Club pilots who race small multi-rotor aircraft through a video link need a four-rotor racer that arrives wired and can be repaired at the kitchen table. They buy direct from a small workshop, compare it with kits, and expect a fair middle price. They crash often, change batteries between heats, and own chargers, transmitters and spare propellers already.

Races are flown outdoors in dry weather, over grass and gravel. Pilots fit their own camera and video transmitter. Marshals must be able to tell craft apart from behind by a coloured light, and a lost craft or a low battery must be audible. If the radio link drops, the rotors must stop. Rotation must be proved on every craft before propellers go on.

The maker has soldering benches, printers, a laser cutter, a small mill and a lathe. Its suppliers cover circuit boards, sheet metal, composites, mouldings, turned parts, motors and hardware.

| Need | Target or limit |
|---|---|
| Volume | 100 a year |
| Class, diagonal between rotor axes | 170 mm |
| Video equipment carried | 30 g, fed at battery voltage, 1 A |
| Flying mass with it | 300 g at most |
| Full thrust to flying weight | 3.5 at least |
| Heat, at half of full-throttle current on average | 3 min at least |
| Downward blow at one rotor's mounting | 47 N without breaking |
| Camera at the nose | 22 mm wide, standing up between the propellers |
| Camera plate | slot 10 x 2 mm across the nose; two 2 mm holes 18.6 mm apart, 2 mm ahead of the slot's centre line |
| Battery | three lithium cells, 11.1 V; XT60 plug, JST XH balance plug |
| Propeller bore | 5 mm |
| Flight controller mount | M3 on a 30.5 mm square, so that pilots can fit another |
| Set-up | USB Micro-B, reached without dismantling |

The designer's answer:

**What the race asks of the craft**

I work with a craft of 252 g, or 282 g with the video equipment. Its weight is then 0.282 x 9.81 = 2.77 N. A thrust ratio of 3.5 needs 9.7 N, or 2.4 N a rotor. The 47 N blow is a 19 g landing of the bare craft on one corner, and it sizes the frame. Flight loads are far smaller.

**1. Fit the largest propeller and still leave room for the camera**

- The rotors stand 110 mm apart lengthwise and 130 mm across, which gives a diagonal of 170 mm.
- Propellers of 4 x 3 in, 102 mm across, leave 8 mm between tips front to rear and 28 mm across the craft. The 22 mm camera has 3 mm each side.
- A square layout on the same diagonal has 120 mm sides. It leaves only 18 mm across, so the camera would be hit.
- 5 in propellers are 127 mm across and would overlap in either layout.

**2. Hang the battery below**

A pack 92 x 34 x 15 mm could lie on top of the electronics. Centred there, its corners come 49 mm from the rotor axes, inside the 51 mm blade radius and at blade height. Under the plate it clears the blades and leaves the deck free for boards. The price is that the craft lands on its pack, where a stone could pierce a bare cell and start a fire. A guard of 2 mm FR4, 92 x 36 mm, therefore lies between the pack and the strap. The strap sits in notches in the guard's sides, so that the ground can't drag it along. It still touches the ground first and will wear there.

**3. Make the arms and body one plate**

- Separate arms would be cheaper to replace after a crash, but they need a second body plate. At 108 x 36 x 1.6 mm that adds about 11 g before screws, over half of the 18 g mass margin.
- The plate is glass-epoxy laminate (FR4), 3.2 mm thick, and weighs about 41 g. Carbon laminate is stiffer, but it conducts under soldered boards and shades the aerials. FR4 can come from the supplier that makes the boards.
- At the arm root the section is 21.7 mm wide and 53 mm from the motor axis. The blow gives 47 x 53 / (21.7 x 3.2² / 6) = 67 MPa. The arm narrows outward with the bending moment.
- Slot ends near the root raise the stress locally, to an estimated 150 to 195 MPa, still to be tested. FR4 breaks at about 345 MPa. A 2.4 mm plate would multiply the stress by 1.78 and could use up that margin.

**4. Drive each propeller directly**

Each corner has a bought 1306 brushless outrunner of 3,100 rpm a volt, with its own bearings and a 5 mm threaded stub.

| For each rotor | Needed | Available |
|---|---|---|
| Hover, with equipment | 0.80 N and 6 mN m at the front, the heavier end | 12 mN m steady at 4 A |
| Full throttle | 2.4 N, or 2.8 N at the front | 2.8 N at 24,000 rpm, 22 mN m and 7.2 A |
| Speed controller | 7.2 A | 10 A |
| Arm under full thrust | 2.8 N | about 4 MPa at the root |

Torque is 60 / (2π x 3,100) = 3.08 mN m an ampere. There is no gearing. A clip under the motor base holds the shaft against the thrust, and a 5.5 mm hole in the plate clears this 4 mm clip. Diagonal pairs turn the same way, so differences in speed give yaw.

Four M2 x 5 screws hold each motor. They pass through 3.2 mm of plate, enter the base by 1.8 mm and stop 1.3 mm short of the winding.

**5. Cool the speed controllers in the propeller wash**

One four-channel board in the body would shorten the wiring. It would also put the heat of 29 A under the flight controller, outside the propeller discs, and one failed channel would scrap all four. I put a 26 x 12 mm board on each arm, in heat-shrink tube. The tube ends 48 mm from the rotor axis, inside the 51 mm disc.

**6. Stack the body around the battery strap**

- The 15 mm strap passes through two slots and across the deck. The power board stands over it on two 1.5 mm foam pads, so the 1 mm strap can slide beneath.
- The receiver is stuck on the power board. The flight controller stands above on 8 mm nylon standoffs, 1.5 mm clear of the receiver.
- Countersunk M3 screws keep the plate's underside flush over the pack.
- A small upright board at the tail carries the buzzer and, behind it, a bar of seven colour lamps. The bar reaches 12 mm above the deck. Blades pass over its ends with about 3 mm to spare.

**7. Choose the pack by current and heat length**

Full throttle takes 4 x 7.2 = 29 A. A 1,200 mAh, 35C pack gives 42 A. Half of the motors' current is 14.4 A, and the video equipment adds 1 A. Using 80% of the pack at that rate lasts 0.96 / 15.4 x 60 = 3.7 min. A 900 mAh pack would last only 2.8 min.

**8. Route the wires**

The battery lead rises outside the pack and over the plate's edge to the power board. Red and black pairs go to the arms, and signal wires run from the flight controller. A capped pair waits for the video transmitter. Four slots take ties for leads and aerials, which must be tied clear of the propellers before flight. Four side tabs have slots as well.

**9. Stop the rotors by radio**

Nobody should have to reach past turning blades for the plug, and a craft that has lost its link must not fly on. Both stops are settings:

- A switch on the pilot's transmitter makes the flight controller stop all four rotors at once.
- When the link drops, the receiver sends nothing, where holding the last throttle would keep the rotors turning. The flight controller stops them after 0.5 s without a valid command.
- After either stop, the rotors stay still until the switch has been turned off and on again with the throttle closed.

Both stops are tried on every craft in the flag test. The pilot tries them again, with the propellers off, after pairing a transmitter.

**Making, at 100 a year**

No part repays a mould or die.

- Frame plate: routed from laminate and lacquered black, then countersunk in a jig. Inside corners have radii for the cutter.
- Battery guard: routed from 2 mm laminate, smoothed at the edges to spare the pack's wrap, and lacquered black.
- Circuit boards: etched, routed, placed and soldered. Only the tail board's outline needs a tongue.
- Foam pads: laser-cut from sheet, with plain rounded outlines.
- Bought: motors, receiver, pack, strap, plugs, heat-shrink, propellers, nylon standoffs and fasteners.

**Assembly**

1. Flash each speed controller and solder its motor, supply and signal wires. Slide the sleeve on from the supply end and shrink it.
2. Stick each controller to its arm and screw the motor on from below.
3. Fit the standoffs and the battery pad. Hold the guard below and thread the strap round it and through the plate while the deck is bare.
4. Stick down the power board and receiver, then fit the tail board and light bar.
5. Fit the flight controller, finish the soldering and tape the loom down. Load the flight controller's settings by USB.
6. Slide in the battery above the guard, tighten the strap and plug in. Pair the workshop's transmitter and set the receiver to send nothing when the link drops.
7. Put a masking-tape flag on each shaft and prove the rotation and both stops. Then unplug the pack, remove the flags and fit the propellers with M5 lock nuts.

For service, the strap releases the pack. A motor needs four screws, three solder joints and new heat-shrink, foam and, at the front, tape for its speed controller. Changing the flight controller means cutting the tape and unsoldering its wires.

**Check against the brief**

| Target | Verdict |
|---|---|
| 100 a year | Met: no moulds or dies |
| 170 mm diagonal | Met: 170 mm |
| 30 g equipment, 1 A feed | Met: camera mount and capped lead provided |
| 300 g flying mass | Not shown yet: 282 g by estimate, of which the pack's guard is 12 g. The 18 g margin is thin, so a complete craft must be weighed before release |
| Thrust ratio 3.5 | To be tested: 11.2 / 2.77 = 4.0 calculated, or 3.5 in trim with the camera's weight forward, which leaves no margin |
| 3 min heat | To be tested: 3.7 min calculated |
| 47 N blow | To be tested |
| Camera width and plate | Met: 28 mm between discs; slot and holes as given |
| Battery and plugs | Met: three cells, 11.1 V, XT60 and 4-way JST XH |
| 5 mm propeller bore | Met: M5 stub |
| 30.5 mm controller mount | Met: M3 screws in 3.2 mm holes on a 30.5 mm square |
| USB access | Met: the socket faces up, behind the tape |
| Rear light, buzzer, stop on lost link | Light and buzzer fitted, stop set in the receiver and flight controller; all to be tested, the buzzer for both a lost craft and a low pack, whose voltage the flight controller reads |
| Rotation proved before propellers | Met by the flag test |
| Middle price | Not costed: parts and bench hours must be added up and compared with kits |

Weak spots, all still open:

- The pack takes belly landings. It has no fuse or protection circuit, and pulling the plug is the only hard stop. A stone that breaks the guard, or comes in from the side or the end, can still pierce a cell and start a fire, so before release the guard must be proved by drops onto gravel. The switched stop works only while the flight controller and speed controllers do. I add no fuse, as is usual on such racers: it cannot stop a fire inside a cell, and it could blow in flight.
- A broken arm means a new plate, and the soldered loom makes that slow. Repair at the kitchen table isn't shown for this case: a plate change must be tried there, and if it proves too hard, the arms' leads need plugs.
- Full throttle exceeds the motors' steady current, so it is for seconds only. With the video equipment it also takes the XT60 plugs to about 30 A, their full rating. Motor and plug temperatures must be measured, and a time limit on full throttle set from them in the flight controller, before any craft is sold. The speed controllers must not hold full current on the bench without propeller wash.
- With the camera on, the centre of mass lies about 8 mm forward: (107 x 8 + 30 x 51) / 282. The pilot must then move the pack and its guard 20 mm back, to the guard's second pair of notches, which leaves the centre about 1 mm forward and brings the calculated thrust ratio in trim from 3.5 to about 4.0. The craft's instructions have to say so.

design.py (build123d, millimetres) builds the pieces and their assembly, and ends with product, the parts list, where each made piece names the folder of its shop programs. Its other words: bodies: what moves as one, the first standing still; joins: how the copies of a body hold; joints: a tree, each at 0 in the pose drawn; cables: drawn only; order: each copy with the way it comes from, and how far; show: about six seconds of the product at work; beside: lies by the product; in_place: wound, tied or threaded where it sits; yearly: how many are made in a year; spec: the ratings, loads, sizes and flows of such a product; drives: what moves each axis; tools: tool points with their payload; balances: it walks, flies, swims or balances.

FILE: design.py
"""Afro 170 racing quadcopter, wired and flagged for its spin test. +x is forward, z = 0 the bench."""
import math

from build123d import *


# ---- Battery, under the plate
STRAP_W, STRAP_T = 15, 1
BATTERY_L, BATTERY_W, BATTERY_H, BATTERY_X = 92, 34, 15, 8
BATTERY_PAD = (68, 22, 3)  # non-slip and dry toward the pack
GUARD, GUARD_NOTCH, GUARD_TRIM = (BATTERY_L, 36, 2), 3.2, 20  # under the pack; a second pair of notches sets both back when a camera is on
BATTERY_Z = STRAP_T + GUARD[2]
BATTERY_TOP = BATTERY_Z + BATTERY_H
BULGE, BULGE_AT = (10, 7, 12), (42, -15.5)  # the wrap over the leads

# ---- Frame plate
PLATE_T = 3.2
PLATE_Z = BATTERY_TOP + BATTERY_PAD[2]
DECK = PLATE_Z + PLATE_T
MOTOR_X, MOTOR_Y, ARM_LEAN, MOTOR_PAD_D = 55, 65, 18, 18.5
BODY_HALF, END_HALF, NOSE, TAIL = 18, 12.5, 56, 52
TAB_FROM, TAB_TO, TAB_HALF, TAB_SLOT, TAB_SLOT_Y = 12, 23, 22, 7, 19.5
ARM_INNER = [(25.5, BODY_HALF), (38.5, 35), (47.5, 62)]
ARM_OUTER = [(60.5, 61.5), (46.5, END_HALF)]
ARM_SWEEP_R, PAD_BLEND_R, CORNER_R, NOTCH_R = 60, 6, 3, 1.2
SLOT_W, SLOT_Y, STRAP_SLOT, TIE_SLOT, TIE_SLOT_X = 2, 12.5, 17, 6, 21.5
WINDOW, WINDOW_X = (11, 19), 40.5
TONGUE_SLOT, NOSE_SLOT_X = 10, 51
NOSE_HOLE_D, NOSE_HOLE = 2, (53, 9.3)
CLIP_HOLE_D, M2_CLEAR, M3_CLEAR, M3_SINK = 5.5, 2.2, 3.2, 5.5

# ---- Motor 1306, 3100 KV, bought complete and balanced
CAN_D, BASE_D, FLANGE_T, EDGE = 18, 17.6, 2.6, 0.2
MOUNT_PCD, MOUNT_THREAD = 12, 2  # 1306 motor mount: 4 x M2 on a 12 mm circle
AIR_SLOT_W, AIR_SLOT_FROM = 5, 4.2
TUBE_D, SHOULDER_D, SHAFT_D, SHAFT_PLAY, SHAFT_END = 6.6, 7.8, 2, 0.1, -1.6
STATOR_D, STATOR_H, STATOR_Z, TEETH = 13, 6, 4.2, 9
YOKE_D, TOOTH_W, TIP_T, TIP_GAP = 8.4, 1.3, 0.6, 1
COIL_FROM, COIL_TO, COIL_W, COIL_END, LINK_D = 4.3, 5.7, 2.7, 1.1, 11
TUBE_TOP, LINK_Z = STATOR_Z + STATOR_H, STATOR_Z - COIL_END + 0.1
RING_BORE, RING_Z, SEAM_Z, AIR_GAP, RECESS_D, RECESS_Z = 16.4, 3.2, 11.6, 0.25, 15.6, 12
RIM_TOP, SHOULDER_BEVEL, CONE_TOP, SEAT_D, SEAT_Z = 12.4, (1, 0.6), 13.6, 8, 14
STUB_D, STUB_PITCH, STUB_TOP, STUB_CHAMFER = 5, 0.8, 26, 0.6  # M5, for a 5 mm propeller bore
VENTS, VENT_R, VENT_W, VENT_ARC = 3, 5.8, 3, 40
RIM_SLOT_R, RIM_SLOT_W, RIM_SLOT_ARC = 7.6, 1, 36  # one over each spoke
CLIP_D, CLIP_T, CLIP_Z = 4, 0.4, -0.6
LEAD_ROWS = [(7, 4.6, 1.3), (10, 4.6, 1.3), (14.5, 5.4, 2.5)]  # the sleeve over its three leads: from the axis, width, height of the middle
LEAD_T, LEAD_PITCH = 2, 1.6

# ---- Speed controllers; x runs along the arm toward the motor
ESC, ESC_FROM_MOTOR, ESC_Z = (26, 12, 1), 32.5, 2
ESC_PAD = (20, 8, 0.5)
ESC_PADS = {"+": (-11.1, -4.1), "-": (-11.1, 4.1), "S": (-11.5, -1), "S-": (-11.5, 1),
            "A": (11.3, -3.2), "B": (11.3, 0), "C": (11.3, 3.2)}
SLEEVE_WALL = 0.25
SLEEVE_W = ESC[1] + 2 * SLEEVE_WALL - 0.04  # shrunk tight on the board's edges
SLEEVE_ROWS = [(-15, 12, 1.2, 5.4), (-13.2, SLEEVE_W, 0.5, 5.6), (11, SLEEVE_W, 0.5, 5.6), (13.2, SLEEVE_W, 0.9, 5), (15.5, 9.4, 1.6, 4.5)]  # x, width, bottom, top

# ---- Boards in the body
POWER, POWER_PAD, POWER_PAD_X = (68, 17, 1), (20, 9, 1.5), 18
POWER_Z = DECK + POWER_PAD[2]
POWER_PADS = {"BAT+": (31, -3.7), "BAT-": (31, 3.7),
              "VID-": (17.7, -6.5), "FR-": (20.2, -6.5), "FR+": (24.6, -6.5), "VID+": (27.1, -6.5), "FL+": (21.4, 6.5), "FL-": (25.8, 6.5),
              "RR+": (-22, -6.5), "RR-": (-31.5, -6.5), "RL+": (-26.5, 6.5), "RL-": (-31.5, 6.5),
              "5V": (17.9, 1), "VS": (17.9, 3.3), "GND": (17.9, 5.6)}
RECEIVER, RECEIVER_PAD = (32, 17, 3.5), (28, 15, 0.5)
HEADER_X, HEADER_PINS, HEADER_PITCH, HEADER_PIN = -2, 4, 2.54, (0.64, 6)  # the receiver's spare outputs: a 2.54 mm pin header
RECEIVER_Z = POWER_Z + POWER[2] + RECEIVER_PAD[2]
FC, FC_HOLES, STANDOFF_H, STANDOFF_AF = (36, 36, 1.6), 30.5, 8, 5.5  # 30.5 mm controller mount, M3
FC_Z = DECK + STANDOFF_H
STACK_SCREW_L, STACK_NUT_H = 16, 2.4  # M3 through plate, standoff, board and nut
FC_PADS = {"LED": (-16.5, 0.6), "RR": (-16.5, 2.6), "RR-": (-16.5, 4.6), "RL-": (-16.5, 6.6), "BZ+": (-16.5, 8.6), "BZ-": (-16.5, 10.6),
           "FR": (16.5, 1), "FR-": (16.5, 3), "GND": (16.5, 5.6), "VS": (16.5, 7.8), "5V": (16.5, 10),
           "LED+": (-2, 16.4), "RX": (-2, 14.2), "RX+": (-2, 12.2), "RX-": (-2, 10.2), "LED-": (-2, 8.2),
           "FL": (3, 15.6), "FL-": (3, 13.4), "RL": (-2, -13)}
USB_AT = (-13.5, -5)  # Micro-B, mouth up: the plug comes from above, between the tape and the tail
TVS_AT = (-10.2, -4.3)  # the USB lines' suppressor array, right beside the socket's pins
SOCKET_AT = (14.8, -5.4)
BUZZER, BUZZER_X, TONGUE_W = (22, 12, 1.6), -48, 7.6
BUZZER_PADS = {"+": (5, 9.8), "-": (7.6, 9.8)}
LIGHT, LIGHT_Z, LIGHT_PAD = (51, 10, 1.2), 7, (20, 8, 1)
LAMPS, LAMP_PITCH = 7, 7.1
LIGHT_PADS = {"+": (-13, 3.6), "-": (-15.2, 3.6), "IN": (13, 3.6)}
BOARD_R = 1

# ---- Masking tape
TAPE_W, TAPE_T = 19, 0.15
BAND_X, BAND_TOP, BAND_TUCK = 1, FC_Z + FC[2] + 5, 3.5
WRAP_ROWS = [(-11.5, -8, 10.3), (7.5, -7.3, 6.7)]  # x, and the arm's two edges there
FLAG_COLLAR = 7
FLAGS = {  # the leaf's height, its tilt about x and y, and its torn outline
    "front left": (26.8, (10, 8), [(-3, 3), (1.5, 4.5), (18.5, -6), (17.5, -11), (4, -20), (1.5, -8), (-3.5, -3)]),
    "front right": (22.5, (76, 0), [(-12, -4.5), (5.5, -4.5), (5.5, 3), (-4, 4.5), (-12, 4)]),
    "rear right": (26.6, (-5, 4), [(-4.5, 0.5), (-1.5, 5), (5.5, 8.5), (8.5, 15), (12.5, 19), (14, 17.5), (13, 4.5), (6.5, -1), (4, -5.5), (-1.5, -4)]),
    "rear left": (24.8, (6, -6), [(-9, -5.5), (2.5, 7.5), (10, 3), (6, -7), (-1, -12), (-5.5, -10.5)]),
}

# ---- Plugs
XT60, XT60_MALE_L = (16, 16, 8), 8  # XT60, 16 x 8 in section
BOOT_ROWS = [(0, 14.6, 7.4), (4, 13, 6.8), (8, 10, 5.2)]  # x, width, height
LEAD_CAP = (2.5, 3.5)
LEAD_CAPS = [Location(Plane((-21, -24, DECK + 8.3), z_dir=(-0.65, -0.65, -0.4))), Location(Plane((-3, -15.5, DECK + LEAD_CAP[0] / 2), z_dir=(-1, 0, 0)))]
BATTERY_WIRE, CRAFT_WIRE, ARM_WIRE, LAMP_WIRE, PHASE_WIRE, BALANCE_WIRE, SIGNAL_WIRE, AERIAL = 3.4, 2.4, 2, 1.6, 1.4, 1.4, 1, 1.1  # over the insulation
XT60_PINS, XT60_AT, XT60_HEADING = 7.2, (48, -87), -120
BALANCE, BALANCE_AT, BALANCE_HEADING, BALANCE_PITCH = (7.5, 12.3, 4), (24, -98.5), -120, 2.5  # JST XH, 4 way

# ---- Propellers 4 x 3 in. They are off for the spin test and lie by the craft with their nuts
PROP_D, PROP_PITCH, PROP_HUB_D, PROP_HUB_H, PROP_BORE = 102, 76, 11, 6, 5.05
PROP_AT, PROP_SPACING, NUT_ASIDE = (-42, -120), 13, -58
NUT_AF, NUT_HEX_H, NUT_H = 8, 3.3, 5  # DIN 985 M5
BLADE_ROWS = [(4, 6, 2), (12, 8, 1.4), (22, 11, 1.1), (33, 12, 0.9), (44, 9, 0.7), (PROP_D / 2, 3.5, 0.5)]  # radius, chord, thickness

UP = (Align.CENTER, Align.CENTER, Align.MIN)


def turned(outline):
    """A solid of revolution about z, from (radius, z) points."""
    with BuildPart() as part:
        with BuildSketch(Plane.XZ) as section:
            Polygon(*outline, align=None)
        revolve(section.sketch, axis=Axis.Z)
    return part.part


def slab(size, radius=BOARD_R):
    with BuildPart() as part:
        with BuildSketch() as outline:
            RectangleRounded(size[0], size[1], radius)
        extrude(outline.sketch, size[2])
    return part.part


def ring(outer, bore, height):
    with BuildPart() as part:
        Cylinder(outer / 2, height, align=UP)
        Cylinder(bore / 2, height, align=UP, mode=Mode.SUBTRACT)
    return part.part


# ---- Where things stand
CORNERS = {"front left": (1, 1), "front right": (1, -1), "rear right": (-1, -1), "rear left": (-1, 1)}
SPIN = {"front left": -1, "front right": 1, "rear right": -1, "rear left": 1}  # + is anticlockwise from above
MOTORS = {name: Location((sx * MOTOR_X, sy * MOTOR_Y, DECK), sy * (90 - sx * ARM_LEAN)) for name, (sx, sy) in CORNERS.items()}
ARMS = {name: place * Pos(-ESC_FROM_MOTOR, 0, 0) for name, place in MOTORS.items()}
ESCS = {name: place * Pos(0, 0, ESC_Z) for name, place in ARMS.items()}
MOUNT_HOLES = PolarLocations(MOUNT_PCD / 2, 4, 45).locations
FC_CORNERS = GridLocations(FC_HOLES, FC_HOLES, 2, 2).locations
POWER_PLACE, FC_PLACE = Pos(0, 0, POWER_Z), Pos(0, 0, FC_Z)
HEADER_PLACE = Location(Plane((HEADER_X, -RECEIVER[1] / 2, RECEIVER[2] / 2), (1, 0, 0), (0, -1, 0)))  # on the receiver
BUZZER_PLACE = Location(Plane((BUZZER_X, 0, DECK), (0, 1, 0), (1, 0, 0)))
LIGHT_PAD_PLACE = Location(Plane((BUZZER_X, 0, DECK + LIGHT_Z), (0, -1, 0), (-1, 0, 0)))
LIGHT_PLACE = LIGHT_PAD_PLACE * Pos(0, 0, LIGHT_PAD[2])
XT60_PLACE = Location((*XT60_AT, 0), XT60_HEADING)
BALANCE_PLACE = Location((*BALANCE_AT, 0), BALANCE_HEADING)


def plate_quarter(end):
    """One arm with its share of the body, which ends at x = end."""
    tab = [(TAB_TO, BODY_HALF), (TAB_TO, TAB_HALF), (TAB_FROM, TAB_HALF), (TAB_FROM, BODY_HALF)]
    with BuildSketch() as quarter:
        Polygon((0, 0), (end, 0), (end, END_HALF), *ARM_OUTER[::-1], *ARM_INNER[::-1], *tab, (0, BODY_HALF), align=None)
        with Locations((MOTOR_X, MOTOR_Y)):
            Circle(MOTOR_PAD_D / 2)
        blends = [(ARM_INNER[1], ARM_SWEEP_R), (ARM_INNER[2], PAD_BLEND_R), (ARM_OUTER[0], PAD_BLEND_R),
                  (ARM_OUTER[1], NOTCH_R), ((end, END_HALF), CORNER_R), (ARM_INNER[0], NOTCH_R), *((p, NOTCH_R) for p in tab)]
        for near, radius in blends:
            fillet(quarter.vertices().sort_by_distance((*near, 0))[0], radius)
    return quarter.sketch


def make_frame_plate():
    front, rear = plate_quarter(NOSE), mirror(plate_quarter(TAIL), Plane.YZ)
    with BuildPart() as plate:
        with BuildSketch():
            add([front, rear])
            mirror(about=Plane.XZ)
        extrude(amount=PLATE_T)
        with BuildSketch():
            with Locations((WINDOW_X, 0)):
                RectangleRounded(*WINDOW, NOTCH_R)
            with Locations((NOSE_SLOT_X, 0), (BUZZER_X + BUZZER[2] / 2, 0)):
                SlotOverall(TONGUE_SLOT, SLOT_W, rotation=90)
            with GridLocations(0, 2 * SLOT_Y, 1, 2):
                SlotOverall(STRAP_SLOT, SLOT_W)
            with GridLocations(2 * TIE_SLOT_X, 2 * SLOT_Y, 2, 2):
                SlotOverall(TIE_SLOT, SLOT_W)
            with GridLocations(TAB_FROM + TAB_TO, 2 * TAB_SLOT_Y, 2, 2):
                SlotOverall(TAB_SLOT, SLOT_W)
        extrude(amount=PLATE_T, mode=Mode.SUBTRACT)
        with BuildSketch():
            with Locations((NOSE_HOLE[0], NOSE_HOLE[1]), (NOSE_HOLE[0], -NOSE_HOLE[1])):
                Circle(NOSE_HOLE_D / 2)
            with Locations(*FC_CORNERS):
                Circle(M3_CLEAR / 2)
            with Locations(*(Pos(0, 0, -DECK) * place for place in MOTORS.values())):
                Circle(CLIP_HOLE_D / 2)
                with Locations(*MOUNT_HOLES):
                    Circle(M2_CLEAR / 2)
        extrude(amount=PLATE_T, mode=Mode.SUBTRACT)
        with Locations(*FC_CORNERS):  # screw heads lie flush over the battery
            Cone(M3_SINK / 2, M3_CLEAR / 2, (M3_SINK - M3_CLEAR) / 2, align=UP, mode=Mode.SUBTRACT)
    return plate.part


def make_motor_base():
    bore, flange, tube = (SHAFT_D + SHAFT_PLAY) / 2, BASE_D / 2, TUBE_D / 2
    with BuildPart() as base:
        add(turned([(bore, 0), (flange - EDGE, 0), (flange, EDGE), (flange, FLANGE_T - EDGE), (flange - EDGE, FLANGE_T),
                    (SHOULDER_D / 2, FLANGE_T), (SHOULDER_D / 2, STATOR_Z), (tube, STATOR_Z), (tube, TUBE_TOP), (bore, TUBE_TOP)]))
        with BuildSketch():
            with PolarLocations(AIR_SLOT_FROM + BASE_D / 4, 4):  # air in; one slot passes the sleeved leads
                SlotOverall(BASE_D / 2, AIR_SLOT_W)
            with Locations(*MOUNT_HOLES):
                Circle(MOUNT_THREAD / 2)
        extrude(amount=FLANGE_T, mode=Mode.SUBTRACT)
    return base.part


def make_stator_core():
    with BuildPart() as core:
        with BuildSketch(Plane.XY.offset(STATOR_Z)):
            Circle(STATOR_D / 2)
            Circle(STATOR_D / 2 - TIP_T, mode=Mode.SUBTRACT)
            with PolarLocations(STATOR_D / 2, TEETH):
                Rectangle(3 * TIP_T, TIP_GAP, mode=Mode.SUBTRACT)
            with PolarLocations((STATOR_D - TIP_T) / 4, TEETH, 180):
                Rectangle((STATOR_D - TIP_T) / 2, TOOTH_W)
            Circle(YOKE_D / 2)
            Circle(TUBE_D / 2, mode=Mode.SUBTRACT)
        extrude(amount=STATOR_H)
    return core.part


def make_stator_winding():
    with BuildPart() as coil:
        with BuildSketch(Plane.YZ.offset(COIL_FROM)):
            with Locations((0, STATOR_Z + STATOR_H / 2)):
                RectangleRounded(COIL_W, STATOR_H + 2 * COIL_END, COIL_END)
                Rectangle(TOOTH_W, STATOR_H, mode=Mode.SUBTRACT)
        extrude(amount=COIL_TO - COIL_FROM)
    with BuildPart() as winding:
        with PolarLocations(0, TEETH, 180):
            add(coil.part)
        with Locations((0, 0, LINK_Z)):  # the links from coil to coil
            add(ring(LINK_D, YOKE_D - 0.2, COIL_END / 2))
    return winding.part


def make_motor_lead_sleeve():
    """The three leads as the motor comes with them: spliced to the winding, insulated and sleeved."""
    start, width, middle = LEAD_ROWS[0]
    with BuildPart() as sleeve:
        for reach, across, z in LEAD_ROWS:
            with BuildSketch(Plane.YZ.offset(-reach)):
                with Locations((0, z)):
                    RectangleRounded(across, LEAD_T, 0.8)
        loft(ruled=True)
        with Locations((-start, 0, middle)):  # up to the winding
            Cylinder(width / 2 - EDGE, LINK_Z - 0.1 - middle, align=UP)
    return sleeve.part


def make_motor_bell():
    """Vented cap, magnet ring, propeller stub, and the shaft with its clip."""
    shaft, clip, can, stub, magnets = SHAFT_D / 2, CLIP_D / 2, CAN_D / 2, STUB_D / 2, STATOR_D / 2 + AIR_GAP
    with BuildPart() as bell:
        add(turned([(0, SHAFT_END), (shaft, SHAFT_END), (shaft, CLIP_Z), (clip, CLIP_Z), (clip, CLIP_Z + CLIP_T), (shaft, CLIP_Z + CLIP_T),
                    (shaft, TUBE_TOP), (clip, TUBE_TOP), (clip, RECESS_Z), (RECESS_D / 2, RECESS_Z), (RECESS_D / 2, TUBE_TOP),
                    (magnets, TUBE_TOP), (magnets, STATOR_Z), (RING_BORE / 2, STATOR_Z), (RING_BORE / 2, RING_Z), (can, RING_Z),
                    (can, SEAM_Z - EDGE), (can - EDGE, SEAM_Z), (can, SEAM_Z + EDGE), (can, RIM_TOP),
                    (can - SHOULDER_BEVEL[0], RIM_TOP + SHOULDER_BEVEL[1]), (SEAT_D / 2, CONE_TOP), (SEAT_D / 2, SEAT_Z),
                    (stub, SEAT_Z), (stub, STUB_TOP - STUB_CHAMFER), (stub - STUB_CHAMFER, STUB_TOP), (0, STUB_TOP)]))
        with BuildSketch(Plane.XY.offset(RECESS_Z)):
            for radius, width, arc, first in ((VENT_R, VENT_W, VENT_ARC, 180), (RIM_SLOT_R, RIM_SLOT_W, RIM_SLOT_ARC, 0)):
                for middle in range(first, first + 360, 360 // VENTS):
                    SlotArc(Edge.make_circle(radius, start_angle=middle - arc / 2, end_angle=middle + arc / 2), width)
        extrude(amount=SEAT_Z - RECESS_Z, mode=Mode.SUBTRACT)
    return bell.part


def make_motor_screw():
    d, length, head_d, head_h, key = MOUNT_THREAD, 5, 3.8, 2, 1.5  # ISO 4762
    with BuildPart() as part:
        Cylinder(head_d / 2, head_h, align=UP)
        fillet(part.edges().sort_by(Axis.Z)[-1], EDGE)
        with Locations((0, 0, -length)):
            Cylinder(d / 2, length, align=UP)
        chamfer(part.edges().sort_by(Axis.Z)[0], d / 8)
        with BuildSketch(Plane.XY.offset(head_h)):
            RegularPolygon(key / 2, 6, major_radius=False)
        extrude(amount=-0.55 * head_h, mode=Mode.SUBTRACT)
    return part.part


def make_standoff_screw():
    """Countersunk M3, head down."""
    with BuildPart() as part:
        add(turned([(0, 0), (M3_SINK / 2, 0), (1.5, M3_SINK / 2 - 1.5), (1.5, STACK_SCREW_L - 0.4), (1.1, STACK_SCREW_L), (0, STACK_SCREW_L)]))
        with BuildSketch():
            Rectangle(3, 0.75)
            Rectangle(0.75, 3)
        extrude(amount=0.9, mode=Mode.SUBTRACT)
    return part.part


def m3_hexagon(height):
    with BuildPart() as hexagon:
        with BuildSketch():
            RegularPolygon(STANDOFF_AF / 2, 6, major_radius=False)
            Circle(1.5, mode=Mode.SUBTRACT)
        extrude(amount=height)
    return hexagon.part


def make_standoff():
    return m3_hexagon(STANDOFF_H)


def make_controller_nut():
    return m3_hexagon(STACK_NUT_H)


def make_speed_controller():
    return slab(ESC)


def make_sleeve():
    """Heat-shrink tube, drawn down on the board's edges and round the wires at both ends."""
    with BuildPart() as sleeve:
        for wall, mode in ((0, Mode.ADD), (SLEEVE_WALL, Mode.SUBTRACT)):
            sections = []
            for x, width, bottom, top in SLEEVE_ROWS:
                with BuildSketch(Plane.YZ.offset(x), mode=Mode.PRIVATE) as section:
                    with Locations((0, (bottom + top) / 2)):
                        RectangleRounded(width - 2 * wall, top - bottom - 2 * wall, 0.29 * (top - bottom) - wall)
                sections.append(section.sketch)
            loft(sections, ruled=True, mode=mode)
    return sleeve.part


def make_power_board():
    return slab(POWER)


def make_flight_controller():
    with BuildPart() as board:
        add(slab(FC, CORNER_R))
        with Locations(*FC_CORNERS):
            Cylinder(M3_CLEAR / 2, FC[2], align=UP, mode=Mode.SUBTRACT)
    return board.part


def make_buzzer_board():
    with BuildPart() as board:
        with BuildSketch() as outline:
            Rectangle(BUZZER[0], BUZZER[1], align=(Align.CENTER, Align.MIN))
            Rectangle(TONGUE_W, PLATE_T, align=(Align.CENTER, Align.MAX))
            fillet(outline.vertices().group_by(Axis.Y)[-1], BOARD_R)
            with Locations((-TONGUE_W / 2 - 0.6, 0), (TONGUE_W / 2 + 0.6, 0)):  # router reliefs, so that the shoulders seat
                Circle(0.6, mode=Mode.SUBTRACT)
        extrude(amount=BUZZER[2])
    return board.part


def make_light_bar():
    return slab(LIGHT)


def make_receiver():
    with BuildPart() as receiver:
        add(slab(RECEIVER))
        fillet(receiver.edges().group_by(Axis.Z)[-1], 0.6)
    return receiver.part


def make_receiver_header():
    side, length = HEADER_PIN
    with BuildPart() as header:
        Box(HEADER_PINS * HEADER_PITCH, HEADER_PITCH, HEADER_PITCH, align=UP)
        with GridLocations(HEADER_PITCH, 0, HEADER_PINS, 1):
            Box(side, side, HEADER_PITCH + length, align=UP)
    return header.part


def make_battery_pad():
    return slab(BATTERY_PAD, CORNER_R)


def make_sleeve_pad():
    return slab(ESC_PAD)


def make_power_board_pad():
    return slab(POWER_PAD)


def make_receiver_pad():
    return slab(RECEIVER_PAD)


def make_light_bar_pad():
    return slab(LIGHT_PAD)


def make_battery_guard():
    """Lies in the strap under the pack; the strap sits in its notches and keeps it from sliding along."""
    with BuildPart() as guard:
        with BuildSketch():
            RectangleRounded(GUARD[0], GUARD[1], CORNER_R)
            with Locations(*((x - BATTERY_X, y) for x in (0, GUARD_TRIM) for y in (-GUARD[1] / 2, GUARD[1] / 2))):
                RectangleRounded(STRAP_SLOT, 2 * GUARD_NOTCH, NOTCH_R, mode=Mode.SUBTRACT)
        extrude(amount=GUARD[2])
    return guard.part


def make_battery():
    with BuildPart() as battery:
        Box(BATTERY_L, BATTERY_W, BATTERY_H, align=UP)
        fillet(battery.edges(), 2)
        with BuildPart(mode=Mode.ADD) as bulge:
            with Locations((*BULGE_AT, (BATTERY_H - BULGE[2]) / 2)):
                Box(*BULGE, align=UP)
            fillet(bulge.edges(), 1.5)
    return battery.part


def make_strap():
    slot, side, top = SLOT_Y - STRAP_T / 2, BATTERY_W / 2, BATTERY_TOP
    with BuildPart() as strap:
        for t, mode in ((STRAP_T, Mode.ADD), (0, Mode.SUBTRACT)):
            half = [(side + t, STRAP_T - t), (side + t, top + t), (slot + t, top + t), (slot + t, DECK + t)]
            with BuildSketch(Plane.YZ) as loop:
                Polygon(*half, *((-y, z) for y, z in half[::-1]), align=None)
                fillet(loop.vertices().filter_by(lambda v: abs(v.X) > side - 0.1), 2 + t)
                fillet(loop.vertices().group_by(Axis.Y)[-1], 0.3 + t)
            extrude(amount=STRAP_W / 2, both=True, mode=mode)
    return strap.part


def make_tape_band():
    """Over the flight controller and its wires, round the plate's edges and under them."""
    with BuildPart() as band:
        for t, mode in ((TAPE_T, Mode.ADD), (0, Mode.SUBTRACT)):
            side, top, shoulder = BODY_HALF + t, BAND_TOP + t, FC_Z + FC[2] + t / 2
            with BuildSketch(Plane.YZ) as loop:
                Polygon((-side, PLATE_Z - t), (side, PLATE_Z - t), (side, top), (-12 - t / 2, top), (-side, shoulder + 0.6), align=None)
                fillet(loop.vertices().filter_by(lambda v: v.Y > FC_Z), 2.5 + t)
            extrude(amount=TAPE_W / 2, both=True, mode=mode)
        with Locations((0, 0, PLATE_Z)):
            Box(TAPE_W, 2 * (BODY_HALF - BAND_TUCK), 1, mode=Mode.SUBTRACT)
    return band.part


def arm_wrap(hand):
    """Tape round a sleeve and its arm; hand is 1 on the left and -1 on the right."""
    _, width, _, top = SLEEVE_ROWS[1]
    with BuildPart() as wrap:
        for t, mode in ((TAPE_T, Mode.ADD), (0, Mode.SUBTRACT)):
            sections = []
            for x, outer, inner in WRAP_ROWS:
                points = [(outer - t, -PLATE_T - t), (inner + t, -PLATE_T - t), (inner + t, t / 2),
                          (width / 2 + t, top + t), (-width / 2 - t, top + t), (outer - t, t / 2)]
                with BuildSketch(Plane.YZ.offset(x), mode=Mode.PRIVATE) as section:
                    Polygon(*[(hand * y, z) for y, z in points][::hand], align=None)
                    fillet(section.vertices().group_by(Axis.Y)[-1], 1.4 + t)
                sections.append(section.sketch)
            loft(sections, ruled=True, mode=mode)
    return wrap.part


def make_left_arm_tape():
    return arm_wrap(1)


def make_right_arm_tape():
    return arm_wrap(-1)


def make_flag(corner):
    """Tape pinched round a propeller stub, which shows the way it turns."""
    height, tilt, outline = FLAGS[corner]
    with BuildPart() as flag:
        with BuildSketch(Plane(Location((0, 0, height), (*tilt, 0)))) as leaf:
            Polygon(*outline, align=None)
            fillet(leaf.vertices(), 0.8)
        extrude(amount=TAPE_T, both=True)
        with Locations((0, 0, STUB_TOP - FLAG_COLLAR)):
            Cylinder(STUB_D / 2 + TAPE_T, min(FLAG_COLLAR + 0.6, height - STUB_TOP + FLAG_COLLAR + (3 if tilt[0] > 45 else 0)), align=UP)
        Cylinder(STUB_D / 2, STUB_TOP, align=UP, mode=Mode.SUBTRACT)
    return flag.part


def xt60_section(inset=0):
    """The keyed outline of an XT60 housing, across x."""
    with BuildSketch(Plane.YZ, mode=Mode.PRIVATE) as section:
        with Locations((0, XT60[2] / 2)):
            Rectangle(XT60[1] - 2 * inset, XT60[2] - 2 * inset)
        chamfer(section.vertices().group_by(Axis.X)[-1], 2.4 - inset / 2)
    return section.sketch


def make_battery_plug():
    with BuildPart() as plug:
        extrude(xt60_section(), XT60_MALE_L)
        extrude(xt60_section(1), XT60[0] - 1)
        with Locations(*((0, y, XT60[2] / 2) for y in (-XT60_PINS / 2, XT60_PINS / 2))):
            with Locations(Location((XT60[0] - 1, 0, 0), (0, -90, 0))):
                Cylinder(1.75, 6.5, align=UP, mode=Mode.SUBTRACT)
    return plug.part


def make_craft_plug():
    with BuildPart() as plug:
        extrude(xt60_section(), XT60[0])
        extrude(xt60_section(0.95), XT60[0] - 1 - XT60_MALE_L, mode=Mode.SUBTRACT)
        with Locations(*((1, y, XT60[2] / 2) for y in (-XT60_PINS / 2, XT60_PINS / 2))):
            Cylinder(1.75, 7, rotation=(0, 90, 0), align=UP)
    return plug.part


def make_plug_boot():
    """Heat-shrink over a plug's solder cups, along x from its back."""
    with BuildPart() as boot:
        for wall, mode in ((0, Mode.ADD), (2 * SLEEVE_WALL, Mode.SUBTRACT)):
            sections = []
            for x, width, height in BOOT_ROWS:
                with BuildSketch(Plane.YZ.offset(x), mode=Mode.PRIVATE) as section:
                    with Locations((0, XT60[2] / 2)):
                        SlotOverall(width - 2 * wall, height - 2 * wall)
                sections.append(section.sketch)
            loft(sections, mode=mode)
    return boot.part


def make_lead_cap():
    with BuildPart() as cap:
        Cylinder(LEAD_CAP[0] / 2, LEAD_CAP[1], align=UP)
        fillet(cap.edges().sort_by(Axis.Z)[-1], 0.9)
        Cylinder(ARM_WIRE / 2, LEAD_CAP[1] / 2, align=UP, mode=Mode.SUBTRACT)
    return cap.part


def make_balance_plug():
    with BuildPart() as plug:
        Box(*BALANCE, align=(Align.MIN, Align.CENTER, Align.MIN))
        with Locations((BALANCE[0] / 2, 0, BALANCE[2])):
            with GridLocations(0, 3 * BALANCE_PITCH, 1, 2):  # key ribs
                Box(BALANCE[0], 0.8, 0.7, align=UP)
        with Locations((BALANCE[0], 0, BALANCE[2] / 2)):
            with GridLocations(0, BALANCE_PITCH, 1, 4):
                Box(6, 1, 1, mode=Mode.SUBTRACT)
    return plug.part


def propeller(hand):
    with BuildPart() as blade:
        for radius, chord, thickness in BLADE_ROWS:
            angle = min(math.degrees(math.atan(PROP_PITCH / (2 * math.pi * radius))), math.degrees(math.asin(min(4.8 / chord, 0.7))))
            with BuildSketch(Plane.YZ.offset(radius)):
                with Locations((0, PROP_HUB_H / 2)):
                    Ellipse(chord / 2, thickness / 2, rotation=hand * angle)
        loft()
    with BuildPart() as prop:
        Cylinder(PROP_HUB_D / 2, PROP_HUB_H, align=UP)
        with PolarLocations(0, 2):
            add(blade.part)
        Cylinder(PROP_BORE / 2, PROP_HUB_H, align=UP, mode=Mode.SUBTRACT)
    return prop.part


def make_anticlockwise_propeller():
    return propeller(1)


def make_clockwise_propeller():
    return propeller(-1)


def make_propeller_nut():
    with BuildPart() as nut:
        with BuildSketch():
            RegularPolygon(NUT_AF / 2, 6, major_radius=False)
        extrude(amount=NUT_HEX_H)
        Cylinder(NUT_AF / 2 - EDGE, NUT_H, align=UP)
        fillet(nut.edges().sort_by(Axis.Z)[-1], 0.8)
        Cylinder(STUB_D / 2, NUT_H, align=UP, mode=Mode.SUBTRACT)
    return nut.part

if __name__ == "__main__":
    motors, arms = MOTORS.values(), ARMS.values()
    flag_places = {name: Pos(place.position) for name, place in MOTORS.items()}
    base, core, winding, lead_sleeve, bell = make_motor_base(), make_stator_core(), make_stator_winding(), make_motor_lead_sleeve(), make_motor_bell()
    motor_screw, standoff, standoff_screw, controller_nut = make_motor_screw(), make_standoff(), make_standoff_screw(), make_controller_nut()
    esc, sleeve, sleeve_pad, power_pad = make_speed_controller(), make_sleeve(), make_sleeve_pad(), make_power_board_pad()
    boot, lead_cap = make_plug_boot(), make_lead_cap()
    clockwise, anticlockwise, nut = make_clockwise_propeller(), make_anticlockwise_propeller(), make_propeller_nut()
    prop_places = [Pos(PROP_AT[0], PROP_AT[1] - k * PROP_SPACING, 0) for k in range(4)]
    assembly = Compound(children=[
        Pos(0, 0, PLATE_Z) * make_frame_plate(),  # Frame plate-1
        *[m * base for m in motors],  # Motor base
        *[m * core for m in motors],  # Stator core
        *[m * winding for m in motors],  # Stator winding
        *[m * lead_sleeve for m in motors],  # Motor lead sleeve
        *[m * bell for m in motors],  # Motor bell
        *[m * hole * Pos(0, 0, -PLATE_T) * Rot(180, 0, 0) * motor_screw for m in motors for hole in MOUNT_HOLES],  # Motor screw
        *[place * sleeve_pad for place in arms],  # Sleeve pad
        *[place * esc for place in ESCS.values()],  # Speed controller
        *[place * sleeve for place in arms],  # Sleeve
        *[Pos(x, 0, DECK) * power_pad for x in (POWER_PAD_X, -POWER_PAD_X)],  # Power board pad
        POWER_PLACE * make_power_board(),  # Power board-1
        Pos(0, 0, RECEIVER_Z - RECEIVER_PAD[2]) * make_receiver_pad(),  # Receiver pad-1
        Pos(0, 0, RECEIVER_Z) * make_receiver(),  # Receiver-1
        Pos(0, 0, RECEIVER_Z) * HEADER_PLACE * make_receiver_header(),  # Receiver header-1
        *[Pos(0, 0, DECK) * corner * standoff for corner in FC_CORNERS],  # Standoff
        *[Pos(0, 0, PLATE_Z) * corner * standoff_screw for corner in FC_CORNERS],  # Standoff screw
        FC_PLACE * make_flight_controller(),  # Flight controller-1
        *[Pos(0, 0, FC_Z + FC[2]) * corner * controller_nut for corner in FC_CORNERS],  # Controller nut
        BUZZER_PLACE * make_buzzer_board(),  # Buzzer board-1
        LIGHT_PAD_PLACE * make_light_bar_pad(),  # Light bar pad-1
        LIGHT_PLACE * make_light_bar(),  # Light bar-1
        Pos(0, 0, BATTERY_TOP) * make_battery_pad(),  # Battery pad-1
        Pos(BATTERY_X, 0, STRAP_T) * make_battery_guard(),  # Battery guard-1
        Pos(BATTERY_X, 0, BATTERY_Z) * make_battery(),  # Battery-1
        Pos(0, 0, 0) * make_strap(),  # Battery strap-1
        XT60_PLACE * make_battery_plug(),  # Battery plug-1
        XT60_PLACE * Pos(XT60_MALE_L, 0, 0) * make_craft_plug(),  # Craft plug-1
        *[XT60_PLACE * end * boot for end in (Rot(0, 0, 180), Pos(XT60_MALE_L + XT60[0], 0, 0))],  # Plug boot
        *[place * lead_cap for place in LEAD_CAPS],  # Lead cap
        BALANCE_PLACE * make_balance_plug(),  # Balance plug-1
        Pos(BAND_X, 0, 0) * make_tape_band(),  # Tape band-1
        ARMS["front left"] * make_left_arm_tape(),  # Left arm tape-1
        ARMS["front right"] * make_right_arm_tape(),  # Right arm tape-1
        flag_places["front left"] * make_flag("front left"),  # Front left flag-1
        flag_places["front right"] * make_flag("front right"),  # Front right flag-1
        flag_places["rear right"] * make_flag("rear right"),  # Rear right flag-1
        flag_places["rear left"] * make_flag("rear left"),  # Rear left flag-1
        *[place * clockwise for place in prop_places[:2]],  # Clockwise propeller
        *[place * anticlockwise for place in prop_places[2:]],  # Anticlockwise propeller
        *[place * Pos(NUT_ASIDE, 0, 0) * nut for place in prop_places],  # Propeller nut
    ])

RED, BLACK, WHITE, GREY, YELLOW, GREEN, BLUE, ORANGE = (
    f"{colour} rubber" for colour in ("#d8302c", "black", "#f2f0ea", "#b9b4ae", "#e8c820", "#2f9e6e", "#5a62b8", "#d8642c"))


def spot(place, x, y, z):
    return tuple((place * Pos(x, y, z)).position)


def wire(d, finish, *ways):
    """A wire through points; an end that is a function gives its points for this diameter, from the pad outward."""
    first, *middle, last = ways
    # the points between the ends are set out without the guard, which lifts all but the low leads to the bench
    middle = [(x, y, z + GUARD[2] if z > 12 else z) for x, y, z in middle]
    points = [*(first(d) if callable(first) else [first]), *middle, *(last(d)[::-1] if callable(last) else [last])]
    return {"d": d, "finish": finish, "through": [["frame", [round(v, 2) for v in point]] for point in points]}


def pad(place, xy, face):
    """A wire's end on a solder pad, on the board's face at that height."""
    return lambda d: [spot(place, *xy, face + d / 2 if face else -d / 2)]


def fc(name):
    return pad(FC_PLACE, FC_PADS[name], FC[2])


def power(name):
    return pad(POWER_PLACE, POWER_PADS[name], POWER[2])


def light(name):
    return pad(LIGHT_PLACE, LIGHT_PADS[name], 0)


def buzzer(name):
    return pad(BUZZER_PLACE, BUZZER_PADS[name], BUZZER[2])


def esc_lead(corner, name):
    """From a speed controller's pad, straight out of its sleeve."""
    x, y = ESC_PADS[name]
    return lambda d: [spot(ESCS[corner], along, y, ESC[2] + d / 2) for along in (x, SLEEVE_ROWS[0][0] - 0.5)]


def receiver(y):
    return -RECEIVER[0] / 2, y, RECEIVER_Z + RECEIVER[2] / 2


def capped(k):
    return lambda d: [spot(LEAD_CAPS[k], 0, 0, z) for z in (LEAD_CAP[1] / 2, -1)]


def phase_wire(corner, name):
    x, y = ESC_PADS[name]
    side, top = y / ESC_PADS["C"][1], ESC_Z + ESC[2] + PHASE_WIRE / 2
    reach, _, middle = LEAD_ROWS[-1]
    way = [(x, y, top), (SLEEVE_ROWS[-1][0], 0.7 * y, top - 0.4), (ESC_FROM_MOTOR - reach, side * LEAD_PITCH, middle)]
    *start, end = (spot(ARMS[corner], *point) for point in way)
    return wire(PHASE_WIRE, BLACK, lambda d: start, end)


def battery_plug(side):
    return lambda d: [spot(XT60_PLACE, x, side * y, XT60[2] / 2) for x, y in ((0, XT60_PINS / 2), (-9, 2))]


def craft_plug(side):
    """Out of the craft's plug, and up and back over it."""
    back = XT60_MALE_L + XT60[0]
    loop = [(0, XT60_PINS / 2, 4), (8, 2.2, 4.3), (14, 1.6, 7.3), (16, 1.3, 13), (13, 1.3, 19), (6, 1.3, 21.5), (-10, 1.3, 20.5)]
    return lambda d: [spot(XT60_PLACE, back + x, side * y, z) for x, y, z in loop]


def balance_wire(k, finish):
    across = k - 1.5
    bundle = [(54.5, -18.5, 11.5), (57.5, -27, 11), (57.5, -37.5, 9.5), (55, -47, 8), (49, -58, 6.5), (41.5, -70, 5), (36, -82, 4)]
    aside, above = [(-1, 0.75), (-0.5, -0.75), (0.5, 0.75), (1.1, -0.75)][k]
    return wire(BALANCE_WIRE, finish, *((x + aside * 1.4, y, z + above) for x, y, z in bundle),
                spot(BALANCE_PLACE, -9, across * 1.7, 2.5), spot(BALANCE_PLACE, 0, across * BALANCE_PITCH, BALANCE[2] / 2))


# Rails:
#   11.1 V (12.6 V full), 29 A at most: battery (42 A), XT60 pair, thin-wall 16 AWG lead, power board with 300 uF and a suppressor diode.
#     Pulling the plug is the hard stop. The lead lies on the deck and drops over the plate's edge outboard of the pack.
#   The same rail, 7.2 A at most, to each 10 A speed controller and its gate drivers on a 20 AWG pair; a capped spare pair, 1 A, for a video transmitter.
#   5 V, 0.7 A from the power board's 2 A converter: flight controller, and through it receiver, light bar and buzzer.
#   3.3 V, 0.15 A from a regulator on the flight controller (processor, motion sensor) and one on each speed controller.
#   USB feeds only the flight controller's regulator: a diode keeps it off the 5 V and battery rails. A TVS array at the socket clamps it and both data lines.
# Each motor hangs on its arm's speed controller by three phase wires, whose idle voltage stands for an encoder; there is no brake.
# Each speed controller takes its throttle from the flight controller on a signal wire with its own ground.
# Aerials and leads lie loose for the spin test; they are tied down clear of the propellers before a flight.
CABLES = [
    wire(BATTERY_WIRE, RED, (55, -15.5, 8), (61, -23, 7), (65, -34, 6), (64.5, -44.5, 5.5), (61, -55.5, 5.5), (55.5, -68.5, 4.5), battery_plug(-1)),
    wire(BATTERY_WIRE, BLACK, (52, -19, 7), (56, -27, 4.5), (60, -36, 2.5), (62.5, -47.5, 2), (61.5, -59.5, 2.5), (57.5, -72.5, 3.5), battery_plug(1)),
    *(balance_wire(k, finish) for k, finish in enumerate((YELLOW, BLACK, RED, WHITE))),
    wire(CRAFT_WIRE, RED, craft_plug(-1), (50, -79, 16.5), (50, -63, 14), (49.5, -45, 14.5), (51, -31, 16), (51.5, -23, 19), (49.5, -17, 22.5),
         (46, -13.5, 24), (39.5, -10, 25), (35, -7, 26), power("BAT+")),
    wire(CRAFT_WIRE, BLACK, craft_plug(1), (52.5, -79.5, 16.5), (53, -62.5, 14), (52.5, -45, 14), (53, -31, 17.5), (52, -23.5, 21.5),
         (49, -18.5, 24.5), (45.5, -14, 26.5), (40.5, -9.5, 27.5), (36, -4.5, 27), (33, 0, 26.5), power("BAT-")),

    wire(ARM_WIRE, RED, esc_lead("front left", "+"), (40, 9, 27.5), (33.5, 3.5, 28.5), (29.5, 3, 28), (25.5, 4, 27), power("FL+")),
    wire(ARM_WIRE, BLACK, esc_lead("front left", "-"), (33, 14.5, 26), (29.5, 10, 26), power("FL-")),
    wire(ARM_WIRE, RED, esc_lead("front right", "+"), (33, -16.5, 26), (27, -11, 26), power("FR+")),
    wire(ARM_WIRE, BLACK, esc_lead("front right", "-"), (42, -15.5, 26), (36, -12.5, 26.5), (27.5, -10.5, 28), (24.5, -9.5, 28), power("FR-")),
    wire(ARM_WIRE, RED, esc_lead("rear right", "+"), (-40.5, -12, 26.5), (-36, -9, 27.5), (-30, -7.5, 27.5), (-26, -7, 27), power("RR+")),
    wire(ARM_WIRE, BLACK, esc_lead("rear right", "-"), (-34, -13, 26), power("RR-")),
    wire(ARM_WIRE, RED, esc_lead("rear left", "+"), (-33.5, 14.5, 26), (-30, 10, 26), power("RL+")),
    wire(ARM_WIRE, BLACK, esc_lead("rear left", "-"), (-40.5, 12.5, 26), (-36.5, 9, 26), power("RL-")),
    *(phase_wire(corner, name) for corner in CORNERS for name in "ABC"),
    wire(ARM_WIRE, RED, power("VID+"), (26, -7.5, 28.5), (22.5, -9.5, 32), (16, -11, 34), (8, -11, 34.5), (-6, -11, 34.5), (-12, -15.5, 35.5),
         (-15, -18.5, 35), capped(0)),
    wire(ARM_WIRE, BLACK, power("VID-"), (16.5, -9, 26), (15, -10.5, 26), (8.5, -13, 25), (2.5, -15, 24), capped(1)),

    wire(SIGNAL_WIRE, WHITE, fc("FL"), (9, 16.5, 34.5), (16, 16.5, 35.5), (24, 15, 34), (32, 14, 30), (36.5, 15, 27.5), (39.5, 17, 26),
         esc_lead("front left", "S")),
    wire(SIGNAL_WIRE, BLACK, fc("FL-"), (9, 13, 34), (15.5, 13, 35), (23, 13, 33), (31, 14, 29), (34, 15, 27.5), (37.5, 17.5, 26),
         esc_lead("front left", "S-")),
    wire(SIGNAL_WIRE, GREEN, fc("FR"), (22, -0.5, 32.5), (27, -3, 32), (33, -8.5, 30), (37, -15, 27), esc_lead("front right", "S")),
    wire(SIGNAL_WIRE, BLACK, fc("FR-"), (22.5, 1.5, 32.5), (29.5, -2, 32), (35.5, -8.5, 30), (39, -14.5, 27.5), esc_lead("front right", "S-")),
    wire(SIGNAL_WIRE, WHITE, fc("RR"), (-21, 2, 33.5), (-29.5, -0.5, 34.5), (-35, -4, 33), (-38.5, -9, 30), (-40, -14.5, 27),
         esc_lead("rear right", "S")),
    wire(SIGNAL_WIRE, BLACK, fc("RR-"), (-23.5, 3.5, 33.5), (-30, 0.5, 33.5), (-34.5, -4.5, 31.5), (-37.5, -12, 28), esc_lead("rear right", "S-")),
    wire(SIGNAL_WIRE, WHITE, fc("RL"), (-9.5, -12.5, 33.5), (-16.5, -10, 35), (-26.5, -3.5, 36), (-34, 3, 34.5), (-37, 8.5, 32), (-38.5, 15.5, 27),
         esc_lead("rear left", "S")),
    wire(SIGNAL_WIRE, BLACK, fc("RL-"), (-22, 7, 33), (-27.5, 7, 33), (-34, 8.5, 30), (-38, 12.5, 27.5), esc_lead("rear left", "S-")),
    wire(SIGNAL_WIRE, BLACK, power("GND"), (20, 5, 26.5), (21, 5, 28.5), (20.5, 5, 30.5), (19, 5, 32), fc("GND")),
    wire(SIGNAL_WIRE, WHITE, power("VS"), (22.5, 2.5, 27.5), (24.5, 3.5, 29.5), (24.5, 5, 31.5), (23.5, 6.5, 33), (21.5, 7.5, 33.5), fc("VS")),
    wire(SIGNAL_WIRE, RED, power("5V"), (23, 1, 28.5), (26.5, 3, 30.5), (27, 5, 31.5), (26, 7, 32.5), (23.5, 9, 33), fc("5V")),
    wire(SIGNAL_WIRE, YELLOW, receiver(3.8), (-21, 8, 30.5), (-21.5, 10, 32), (-21, 12, 33.5), (-19, 14, 35), (-11, 15.5, 35.5), fc("RX")),
    wire(SIGNAL_WIRE, ORANGE, receiver(5), (-19.5, 8, 30), (-20, 10, 31.5), (-19, 12, 33.5), (-17.5, 13, 35), (-11.5, 14, 35.5), fc("RX+")),
    wire(SIGNAL_WIRE, BLACK, receiver(6.2), (-18.5, 9, 30), (-18.5, 11, 32), (-17.5, 12, 34), (-15.5, 12.5, 35.5), (-11, 12.5, 36), fc("RX-")),
    wire(LAMP_WIRE, RED, light("+"), (-44.5, 13, 33), (-36.5, 13, 34), (-27.5, 14.5, 35), (-17, 16.5, 36), (-8.5, 17, 34.5), fc("LED+")),
    wire(SIGNAL_WIRE, BLACK, light("-"), (-42.5, 14.5, 32.5), (-34, 12.5, 32.5), (-27.5, 11, 33.5), (-18.5, 10, 34), (-9, 9, 33.5), fc("LED-")),
    wire(SIGNAL_WIRE, BLUE, light("IN"), (-44.5, -11, 33), (-38.5, -7.5, 33.5), (-29.5, -2.5, 34.5), (-22, 0, 34), fc("LED")),
    wire(SIGNAL_WIRE, RED, buzzer("+"), (-41, 5, 31.5), (-33.5, 5.5, 31), (-25.5, 7, 32), fc("BZ+")),
    wire(SIGNAL_WIRE, BLACK, buzzer("-"), (-40, 7.5, 31), (-35, 8, 31.5), (-25, 8.5, 33.5), fc("BZ-")),
    wire(AERIAL, GREY, receiver(2.6), (-19.5, 3.5, 29), (-24.5, 4, 32), (-32.5, 2, 36), (-43.5, -6, 37.5), (-50.5, -15.5, 36.5), (-53.5, -29, 35),
         (-50.5, -41.5, 32), (-45, -52.5, 28), (-33.5, -71, 16.5), (-14.5, -98, 2)),
    wire(AERIAL, GREY, receiver(7.4), (-19, 11.5, 27), (-21.5, 16, 26.5), (-24, 26, 24.5), (-26, 35.5, 21.5), (-31, 42.5, 18.5), (-39.5, 45.5, 16.5),
         (-56.5, 42, 14), (-83, 30, 8), (-100.5, 18.5, 3.5), (-121, 4, 0.6)),
]


def made(folder, material, finish):
    return {"folder": folder, "material": material, "finish": finish}


def bought(name, material, finish, grams, **more):
    return {"bought": name, "material": material, "finish": finish, "grams": grams, **more}


def tape(grams):
    return bought("masking tape 19 mm, torn from the roll", "card", "#e6dac4 paint", grams, flexible=True)


def m3(male, start, end):
    return [{"male": male, "d": 3, "pitch": 0.5, "from": [0, 0, start], "to": [0, 0, end]}]


def copies(piece, count, first=1):
    return [f"{piece}-{n}" for n in range(first, first + count)]


def of_motor(piece, n, each):
    return copies(piece, each, (n - 1) * each + 1)


def flag_of(corner):
    return f"{corner.capitalize()} flag-1"


def motor_parts(n):
    return [f"{piece}-{n}" for piece in ("Motor base", "Stator core", "Stator winding", "Motor lead sleeve", "Motor bell")]


def arm_joins(n, corner):
    return [[flag_of(corner), f"Motor bell-{n}", "glue"],
            [f"Sleeve-{n}", f"Speed controller-{n}", "press"],  # shrunk on with hot air
            [f"Sleeve-{n}", f"Sleeve pad-{n}", "glue"], [f"Sleeve pad-{n}", "Frame plate-1", "glue"]]


def put(*names, way=(0, 0, 1), travel=30):
    return {"put": list(names), "from": list(way), "travel": travel}


def wound(*names):
    return {"put": list(names), "in_place": "wound"}


DOWN = (0, 0, -1)


def arm_steps(n):
    """Motor and speed controller are wired on the bench: the board is flashed and its seven wires are soldered while it is bare.
    The sleeve then slides on from the supply end, over the four free wires, and the pair goes onto the arm as one."""
    return [{"group": f"drive {n}", "steps": [{"put": motor_parts(n)}, put(f"Speed controller-{n}"), {"put": [f"Sleeve-{n}"], "in_place": "threaded"}]},
            put(f"Sleeve pad-{n}"), put(f"@drive {n}"), put(*of_motor("Motor screw", n, 4), way=DOWN)]


NUMBERED = list(enumerate(CORNERS, 1))
FLYING_SET = [*copies("Clockwise propeller", 2), *copies("Anticlockwise propeller", 2), *copies("Propeller nut", 4)]
MOTOR = "brushless outrunner motor 1306, 3100 KV, shaft 5, 12.6 V 8 A, balanced, with leads"
RADIO = "2.4 GHz radio receiver, 8 channels on one wire, 5 V 0.3 W, two aerials"
KV, VOLTS, FULL_VOLTS, RATED_AMPS, PEAK_AMPS, ESC_AMPS = 3100, 11.1, 12.6, 4, 7.2, 10  # the peak is full throttle on a full pack
TORQUE_PER_AMP = 60 / (2 * math.pi * KV)
THRUST = 2.8  # N from one propeller at 24,000 rpm and peak current; hovering with the payload takes 0.7 N and 5 mN m
KNOCK = 47  # N on the tip of one arm: a hard landing at 19 g

product = {
    "name": "Afro 170 racing quadcopter",
    "yearly": 100,
    "pieces": {
        "Frame plate": made("frame_plate", "FR4", "#2b292c plastic"),  # bare glass-epoxy laminate under black lacquer
        "Motor base": bought(MOTOR, "aluminium 7075-T6", "black anodised", 1.8,
                             threads=[{"male": False, "d": MOUNT_THREAD, "pitch": 0.4, "from": list(hole.position), "to": list(hole.position + (0, 0, FLANGE_T))}
                                      for hole in MOUNT_HOLES]),
        "Stator core": bought(MOTOR, "electrical steel M270-35A", "steel", 2.7),
        "Stator winding": bought(MOTOR, "copper", "copper", 1.5),
        "Motor lead sleeve": bought(MOTOR, "PVC", "#332f35 rubber", 0.3),
        "Motor bell": bought(MOTOR, "aluminium and steel", "black anodised", 6.8,
                             threads=[{"male": True, "d": STUB_D, "pitch": STUB_PITCH, "from": [0, 0, STUB_TOP], "to": [0, 0, SEAT_Z]}]),
        "Motor screw": {"bought": "ISO4762 M2x5", "finish": "blackened steel"},  # set with removable thread locker
        "Speed controller": made("speed_controller", "FR4", "black plastic"),
        "Sleeve": bought("heat-shrink tube 12.7 mm", "PVC", "#332f35 rubber", 0.3, flexible=True),
        # the pads under boards and sleeves are cut from foam tape that is adhesive on both faces
        "Sleeve pad": made("sleeve_pad", "foam", "black foam"),
        "Power board": made("power_board", "FR4", "black plastic"),
        "Power board pad": made("power_board_pad", "foam", "black foam"),
        "Receiver": bought(RADIO, "ABS", "#d8d8d8 plastic", 4),
        "Receiver header": bought(RADIO, "brass C260", "nickel", 0.2),
        "Receiver pad": made("receiver_pad", "foam", "black foam"),
        "Flight controller": made("flight_controller", "FR4", "black plastic"),
        "Standoff": bought("hexagon standoff M3 x 8, tapped through, nylon", "PA6", "black plastic", 0.2, threads=m3(False, 0, STANDOFF_H)),
        "Standoff screw": bought("countersunk screw M3 x 16, ISO 7046, nylon", "PA6", "black plastic", 0.13, threads=m3(True, STACK_SCREW_L, 1.5)),
        "Controller nut": bought("ISO4032 M3", "PA6", "black plastic", 0.05),  # locked with a dab of varnish
        "Buzzer board": made("buzzer_board", "FR4", "black plastic"),
        "Light bar": made("light_bar", "FR4", "white plastic"),
        "Light bar pad": made("light_bar_pad", "foam", "black foam"),
        # as is usual on such racers, no fuse or cut-off lies in the pack's lead; the flight controller reads its voltage and sounds the buzzer
        "Battery": bought("lithium polymer battery pack 3S 11.1 V 1200 mAh 35C, with balance lead", "lithium polymer", "#f2cf1c plastic", 95),
        "Battery pad": made("battery_pad", "foam", "black foam"),  # adhesive toward the plate only: the pack comes off after each flight
        "Battery guard": made("battery_guard", "FR4", "#2b292c plastic"),  # laminate under black lacquer, like the frame plate
        "Battery strap": bought("hook-and-loop strap 15 x 150", "fabric", "black fabric", 2, flexible=True),
        "Battery plug": bought("XT60 connector, female, 30 A", "PA6", "#f2cf1c plastic", 3.4),
        "Craft plug": bought("XT60 connector, male, 30 A", "PA6", "#f2cf1c plastic", 3.4),
        "Plug boot": bought("heat-shrink tube 12.7 mm, cut short", "PVC", "black rubber", 0.15, flexible=True),
        "Lead cap": bought("heat-shrink end cap 2.5 mm", "PVC", "white plastic", 0.015),
        "Balance plug": bought("JST XH plug, 4 way", "PA6", "white plastic", 0.5),
        "Tape band": tape(0.2), "Left arm tape": tape(0.1), "Right arm tape": tape(0.1),
        **{flag_of(corner)[:-2]: tape(0.06) for corner in CORNERS},
        "Clockwise propeller": bought("propeller 4 x 3 in, two blades, clockwise, 5 mm bore", "PA6", "black plastic", 1.5),
        "Anticlockwise propeller": bought("propeller 4 x 3 in, two blades, anticlockwise, 5 mm bore", "PA6", "black plastic", 1.5),
        "Propeller nut": bought("nylon-insert lock nut DIN 985 M5", "cold-heading steel C10C", "zinc steel", 1.1,
                                threads=[{"male": False, "d": STUB_D, "pitch": STUB_PITCH, "from": [0, 0, 0], "to": [0, 0, NUT_H]}]),
    },
    "beside": FLYING_SET,
    "bodies": {"frame": ["Frame plate-1"],
               **{f"{corner} rotor": [f"Motor bell-{n}", flag_of(corner)] for n, corner in NUMBERED}},
    "joins": [*(join for n, corner in NUMBERED for join in arm_joins(n, corner)),
              *([pad, other, "glue"] for pad in copies("Power board pad", 2) for other in ("Frame plate-1", "Power board-1")),
              ["Receiver pad-1", "Power board-1", "glue"], ["Receiver pad-1", "Receiver-1", "glue"], ["Receiver header-1", "Receiver-1", "solder"],
              ["Buzzer board-1", "Frame plate-1", "glue"], ["Light bar pad-1", "Buzzer board-1", "glue"], ["Light bar pad-1", "Light bar-1", "glue"],
              ["Battery pad-1", "Frame plate-1", "glue"],
              ["Battery strap-1", "Frame plate-1", "tie"], ["Battery strap-1", "Battery guard-1", "tie"], ["Battery strap-1", "Battery-1", "tie"],  # closed by its hook-and-loop lap
              ["Craft plug-1", "Battery plug-1", "press"],  # held by its sprung pins, and pulled apart by hand
              ["Plug boot-1", "Battery plug-1", "glue"], ["Plug boot-2", "Craft plug-1", "glue"],  # shrunk over the solder cups
              ["Tape band-1", "Frame plate-1", "glue"], ["Left arm tape-1", "Frame plate-1", "glue"], ["Right arm tape-1", "Frame plate-1", "glue"]],
    "joints": [{"name": corner, "type": "hinge", "on": "frame", "moves": f"{corner} rotor", "at": list(place.position), "axis": [0, 0, 1]}
               for corner, place in MOTORS.items()],
    "drives": [{"joint": corner, "by": [f"Stator core-{n}", f"Motor bell-{n}"], "rated": round(RATED_AMPS * TORQUE_PER_AMP, 4),
                "peak": round(PEAK_AMPS * TORQUE_PER_AMP, 4), "speed": round(6 * KV * VOLTS)} for n, corner in NUMBERED],  # speed without a propeller
    "tools": [{"on": "Frame plate-1", "at": [NOSE_SLOT_X, 0, DECK], "payload_kg": 0.03}],  # the nose slot takes a video camera's plate
    "balances": True,  # it flies once its propellers are on
    "cables": CABLES,
    "order": [{"put": ["Frame plate-1"]},
              *(step for n, _ in NUMBERED for step in arm_steps(n)),
              put(*copies("Standoff", 4)), put(*copies("Standoff screw", 4), way=DOWN),
              put("Battery pad-1", way=DOWN), put("Battery guard-1", way=DOWN),
              {"put": ["Battery strap-1"], "in_place": "threaded"},  # round the guard and through both slots while the deck is bare
              put(*copies("Power board pad", 2)), put("Power board-1"), put(*copies("Lead cap", 2)), put("Receiver pad-1"), put("Receiver-1", "Receiver header-1"),
              put("Buzzer board-1"), put("Light bar pad-1", way=(-1, 0, 0)), put("Light bar-1", way=(-1, 0, 0)),
              put("Flight controller-1"), put(*copies("Controller nut", 4)),
              wound("Tape band-1", "Left arm tape-1", "Right arm tape-1"),
              put("Battery-1", way=(1, 0, 0), travel=BATTERY_L + 10),  # into the slack strap, which is then drawn tight
              # the pack comes with its two plugs and the first boot on its leads
              put("Balance plug-1"), put("Battery plug-1"), put("Plug boot-1"),
              put("Craft plug-1", way=[round(v, 4) for v in Plane(XT60_PLACE).x_dir], travel=15), put("Plug boot-2"),
              put(*map(flag_of, CORNERS), travel=15), put(*FLYING_SET)],
    "show": [*({"move": {corner: SPIN[corner] * 360}, "seconds": 0.7} for corner in CORNERS),
             {"light": True, "seconds": 0.4},
             {"move": {corner: SPIN[corner] * 2520 for corner in CORNERS}, "seconds": 3, "steady": True}],
    "spec": {"grams": 252, "volts": VOLTS,
             "loads": [*({"on": f"Motor bell-{n}", "newtons": THRUST, "way": [0, 0, 1], "at": list((MOTORS[corner] * Pos(0, 0, SEAT_Z)).position)}
                         for n, corner in NUMBERED),
                       {"on": "Frame plate-1", "newtons": KNOCK, "way": [0, 0, -1], "at": [MOTOR_X, MOTOR_Y, DECK]}]},
}
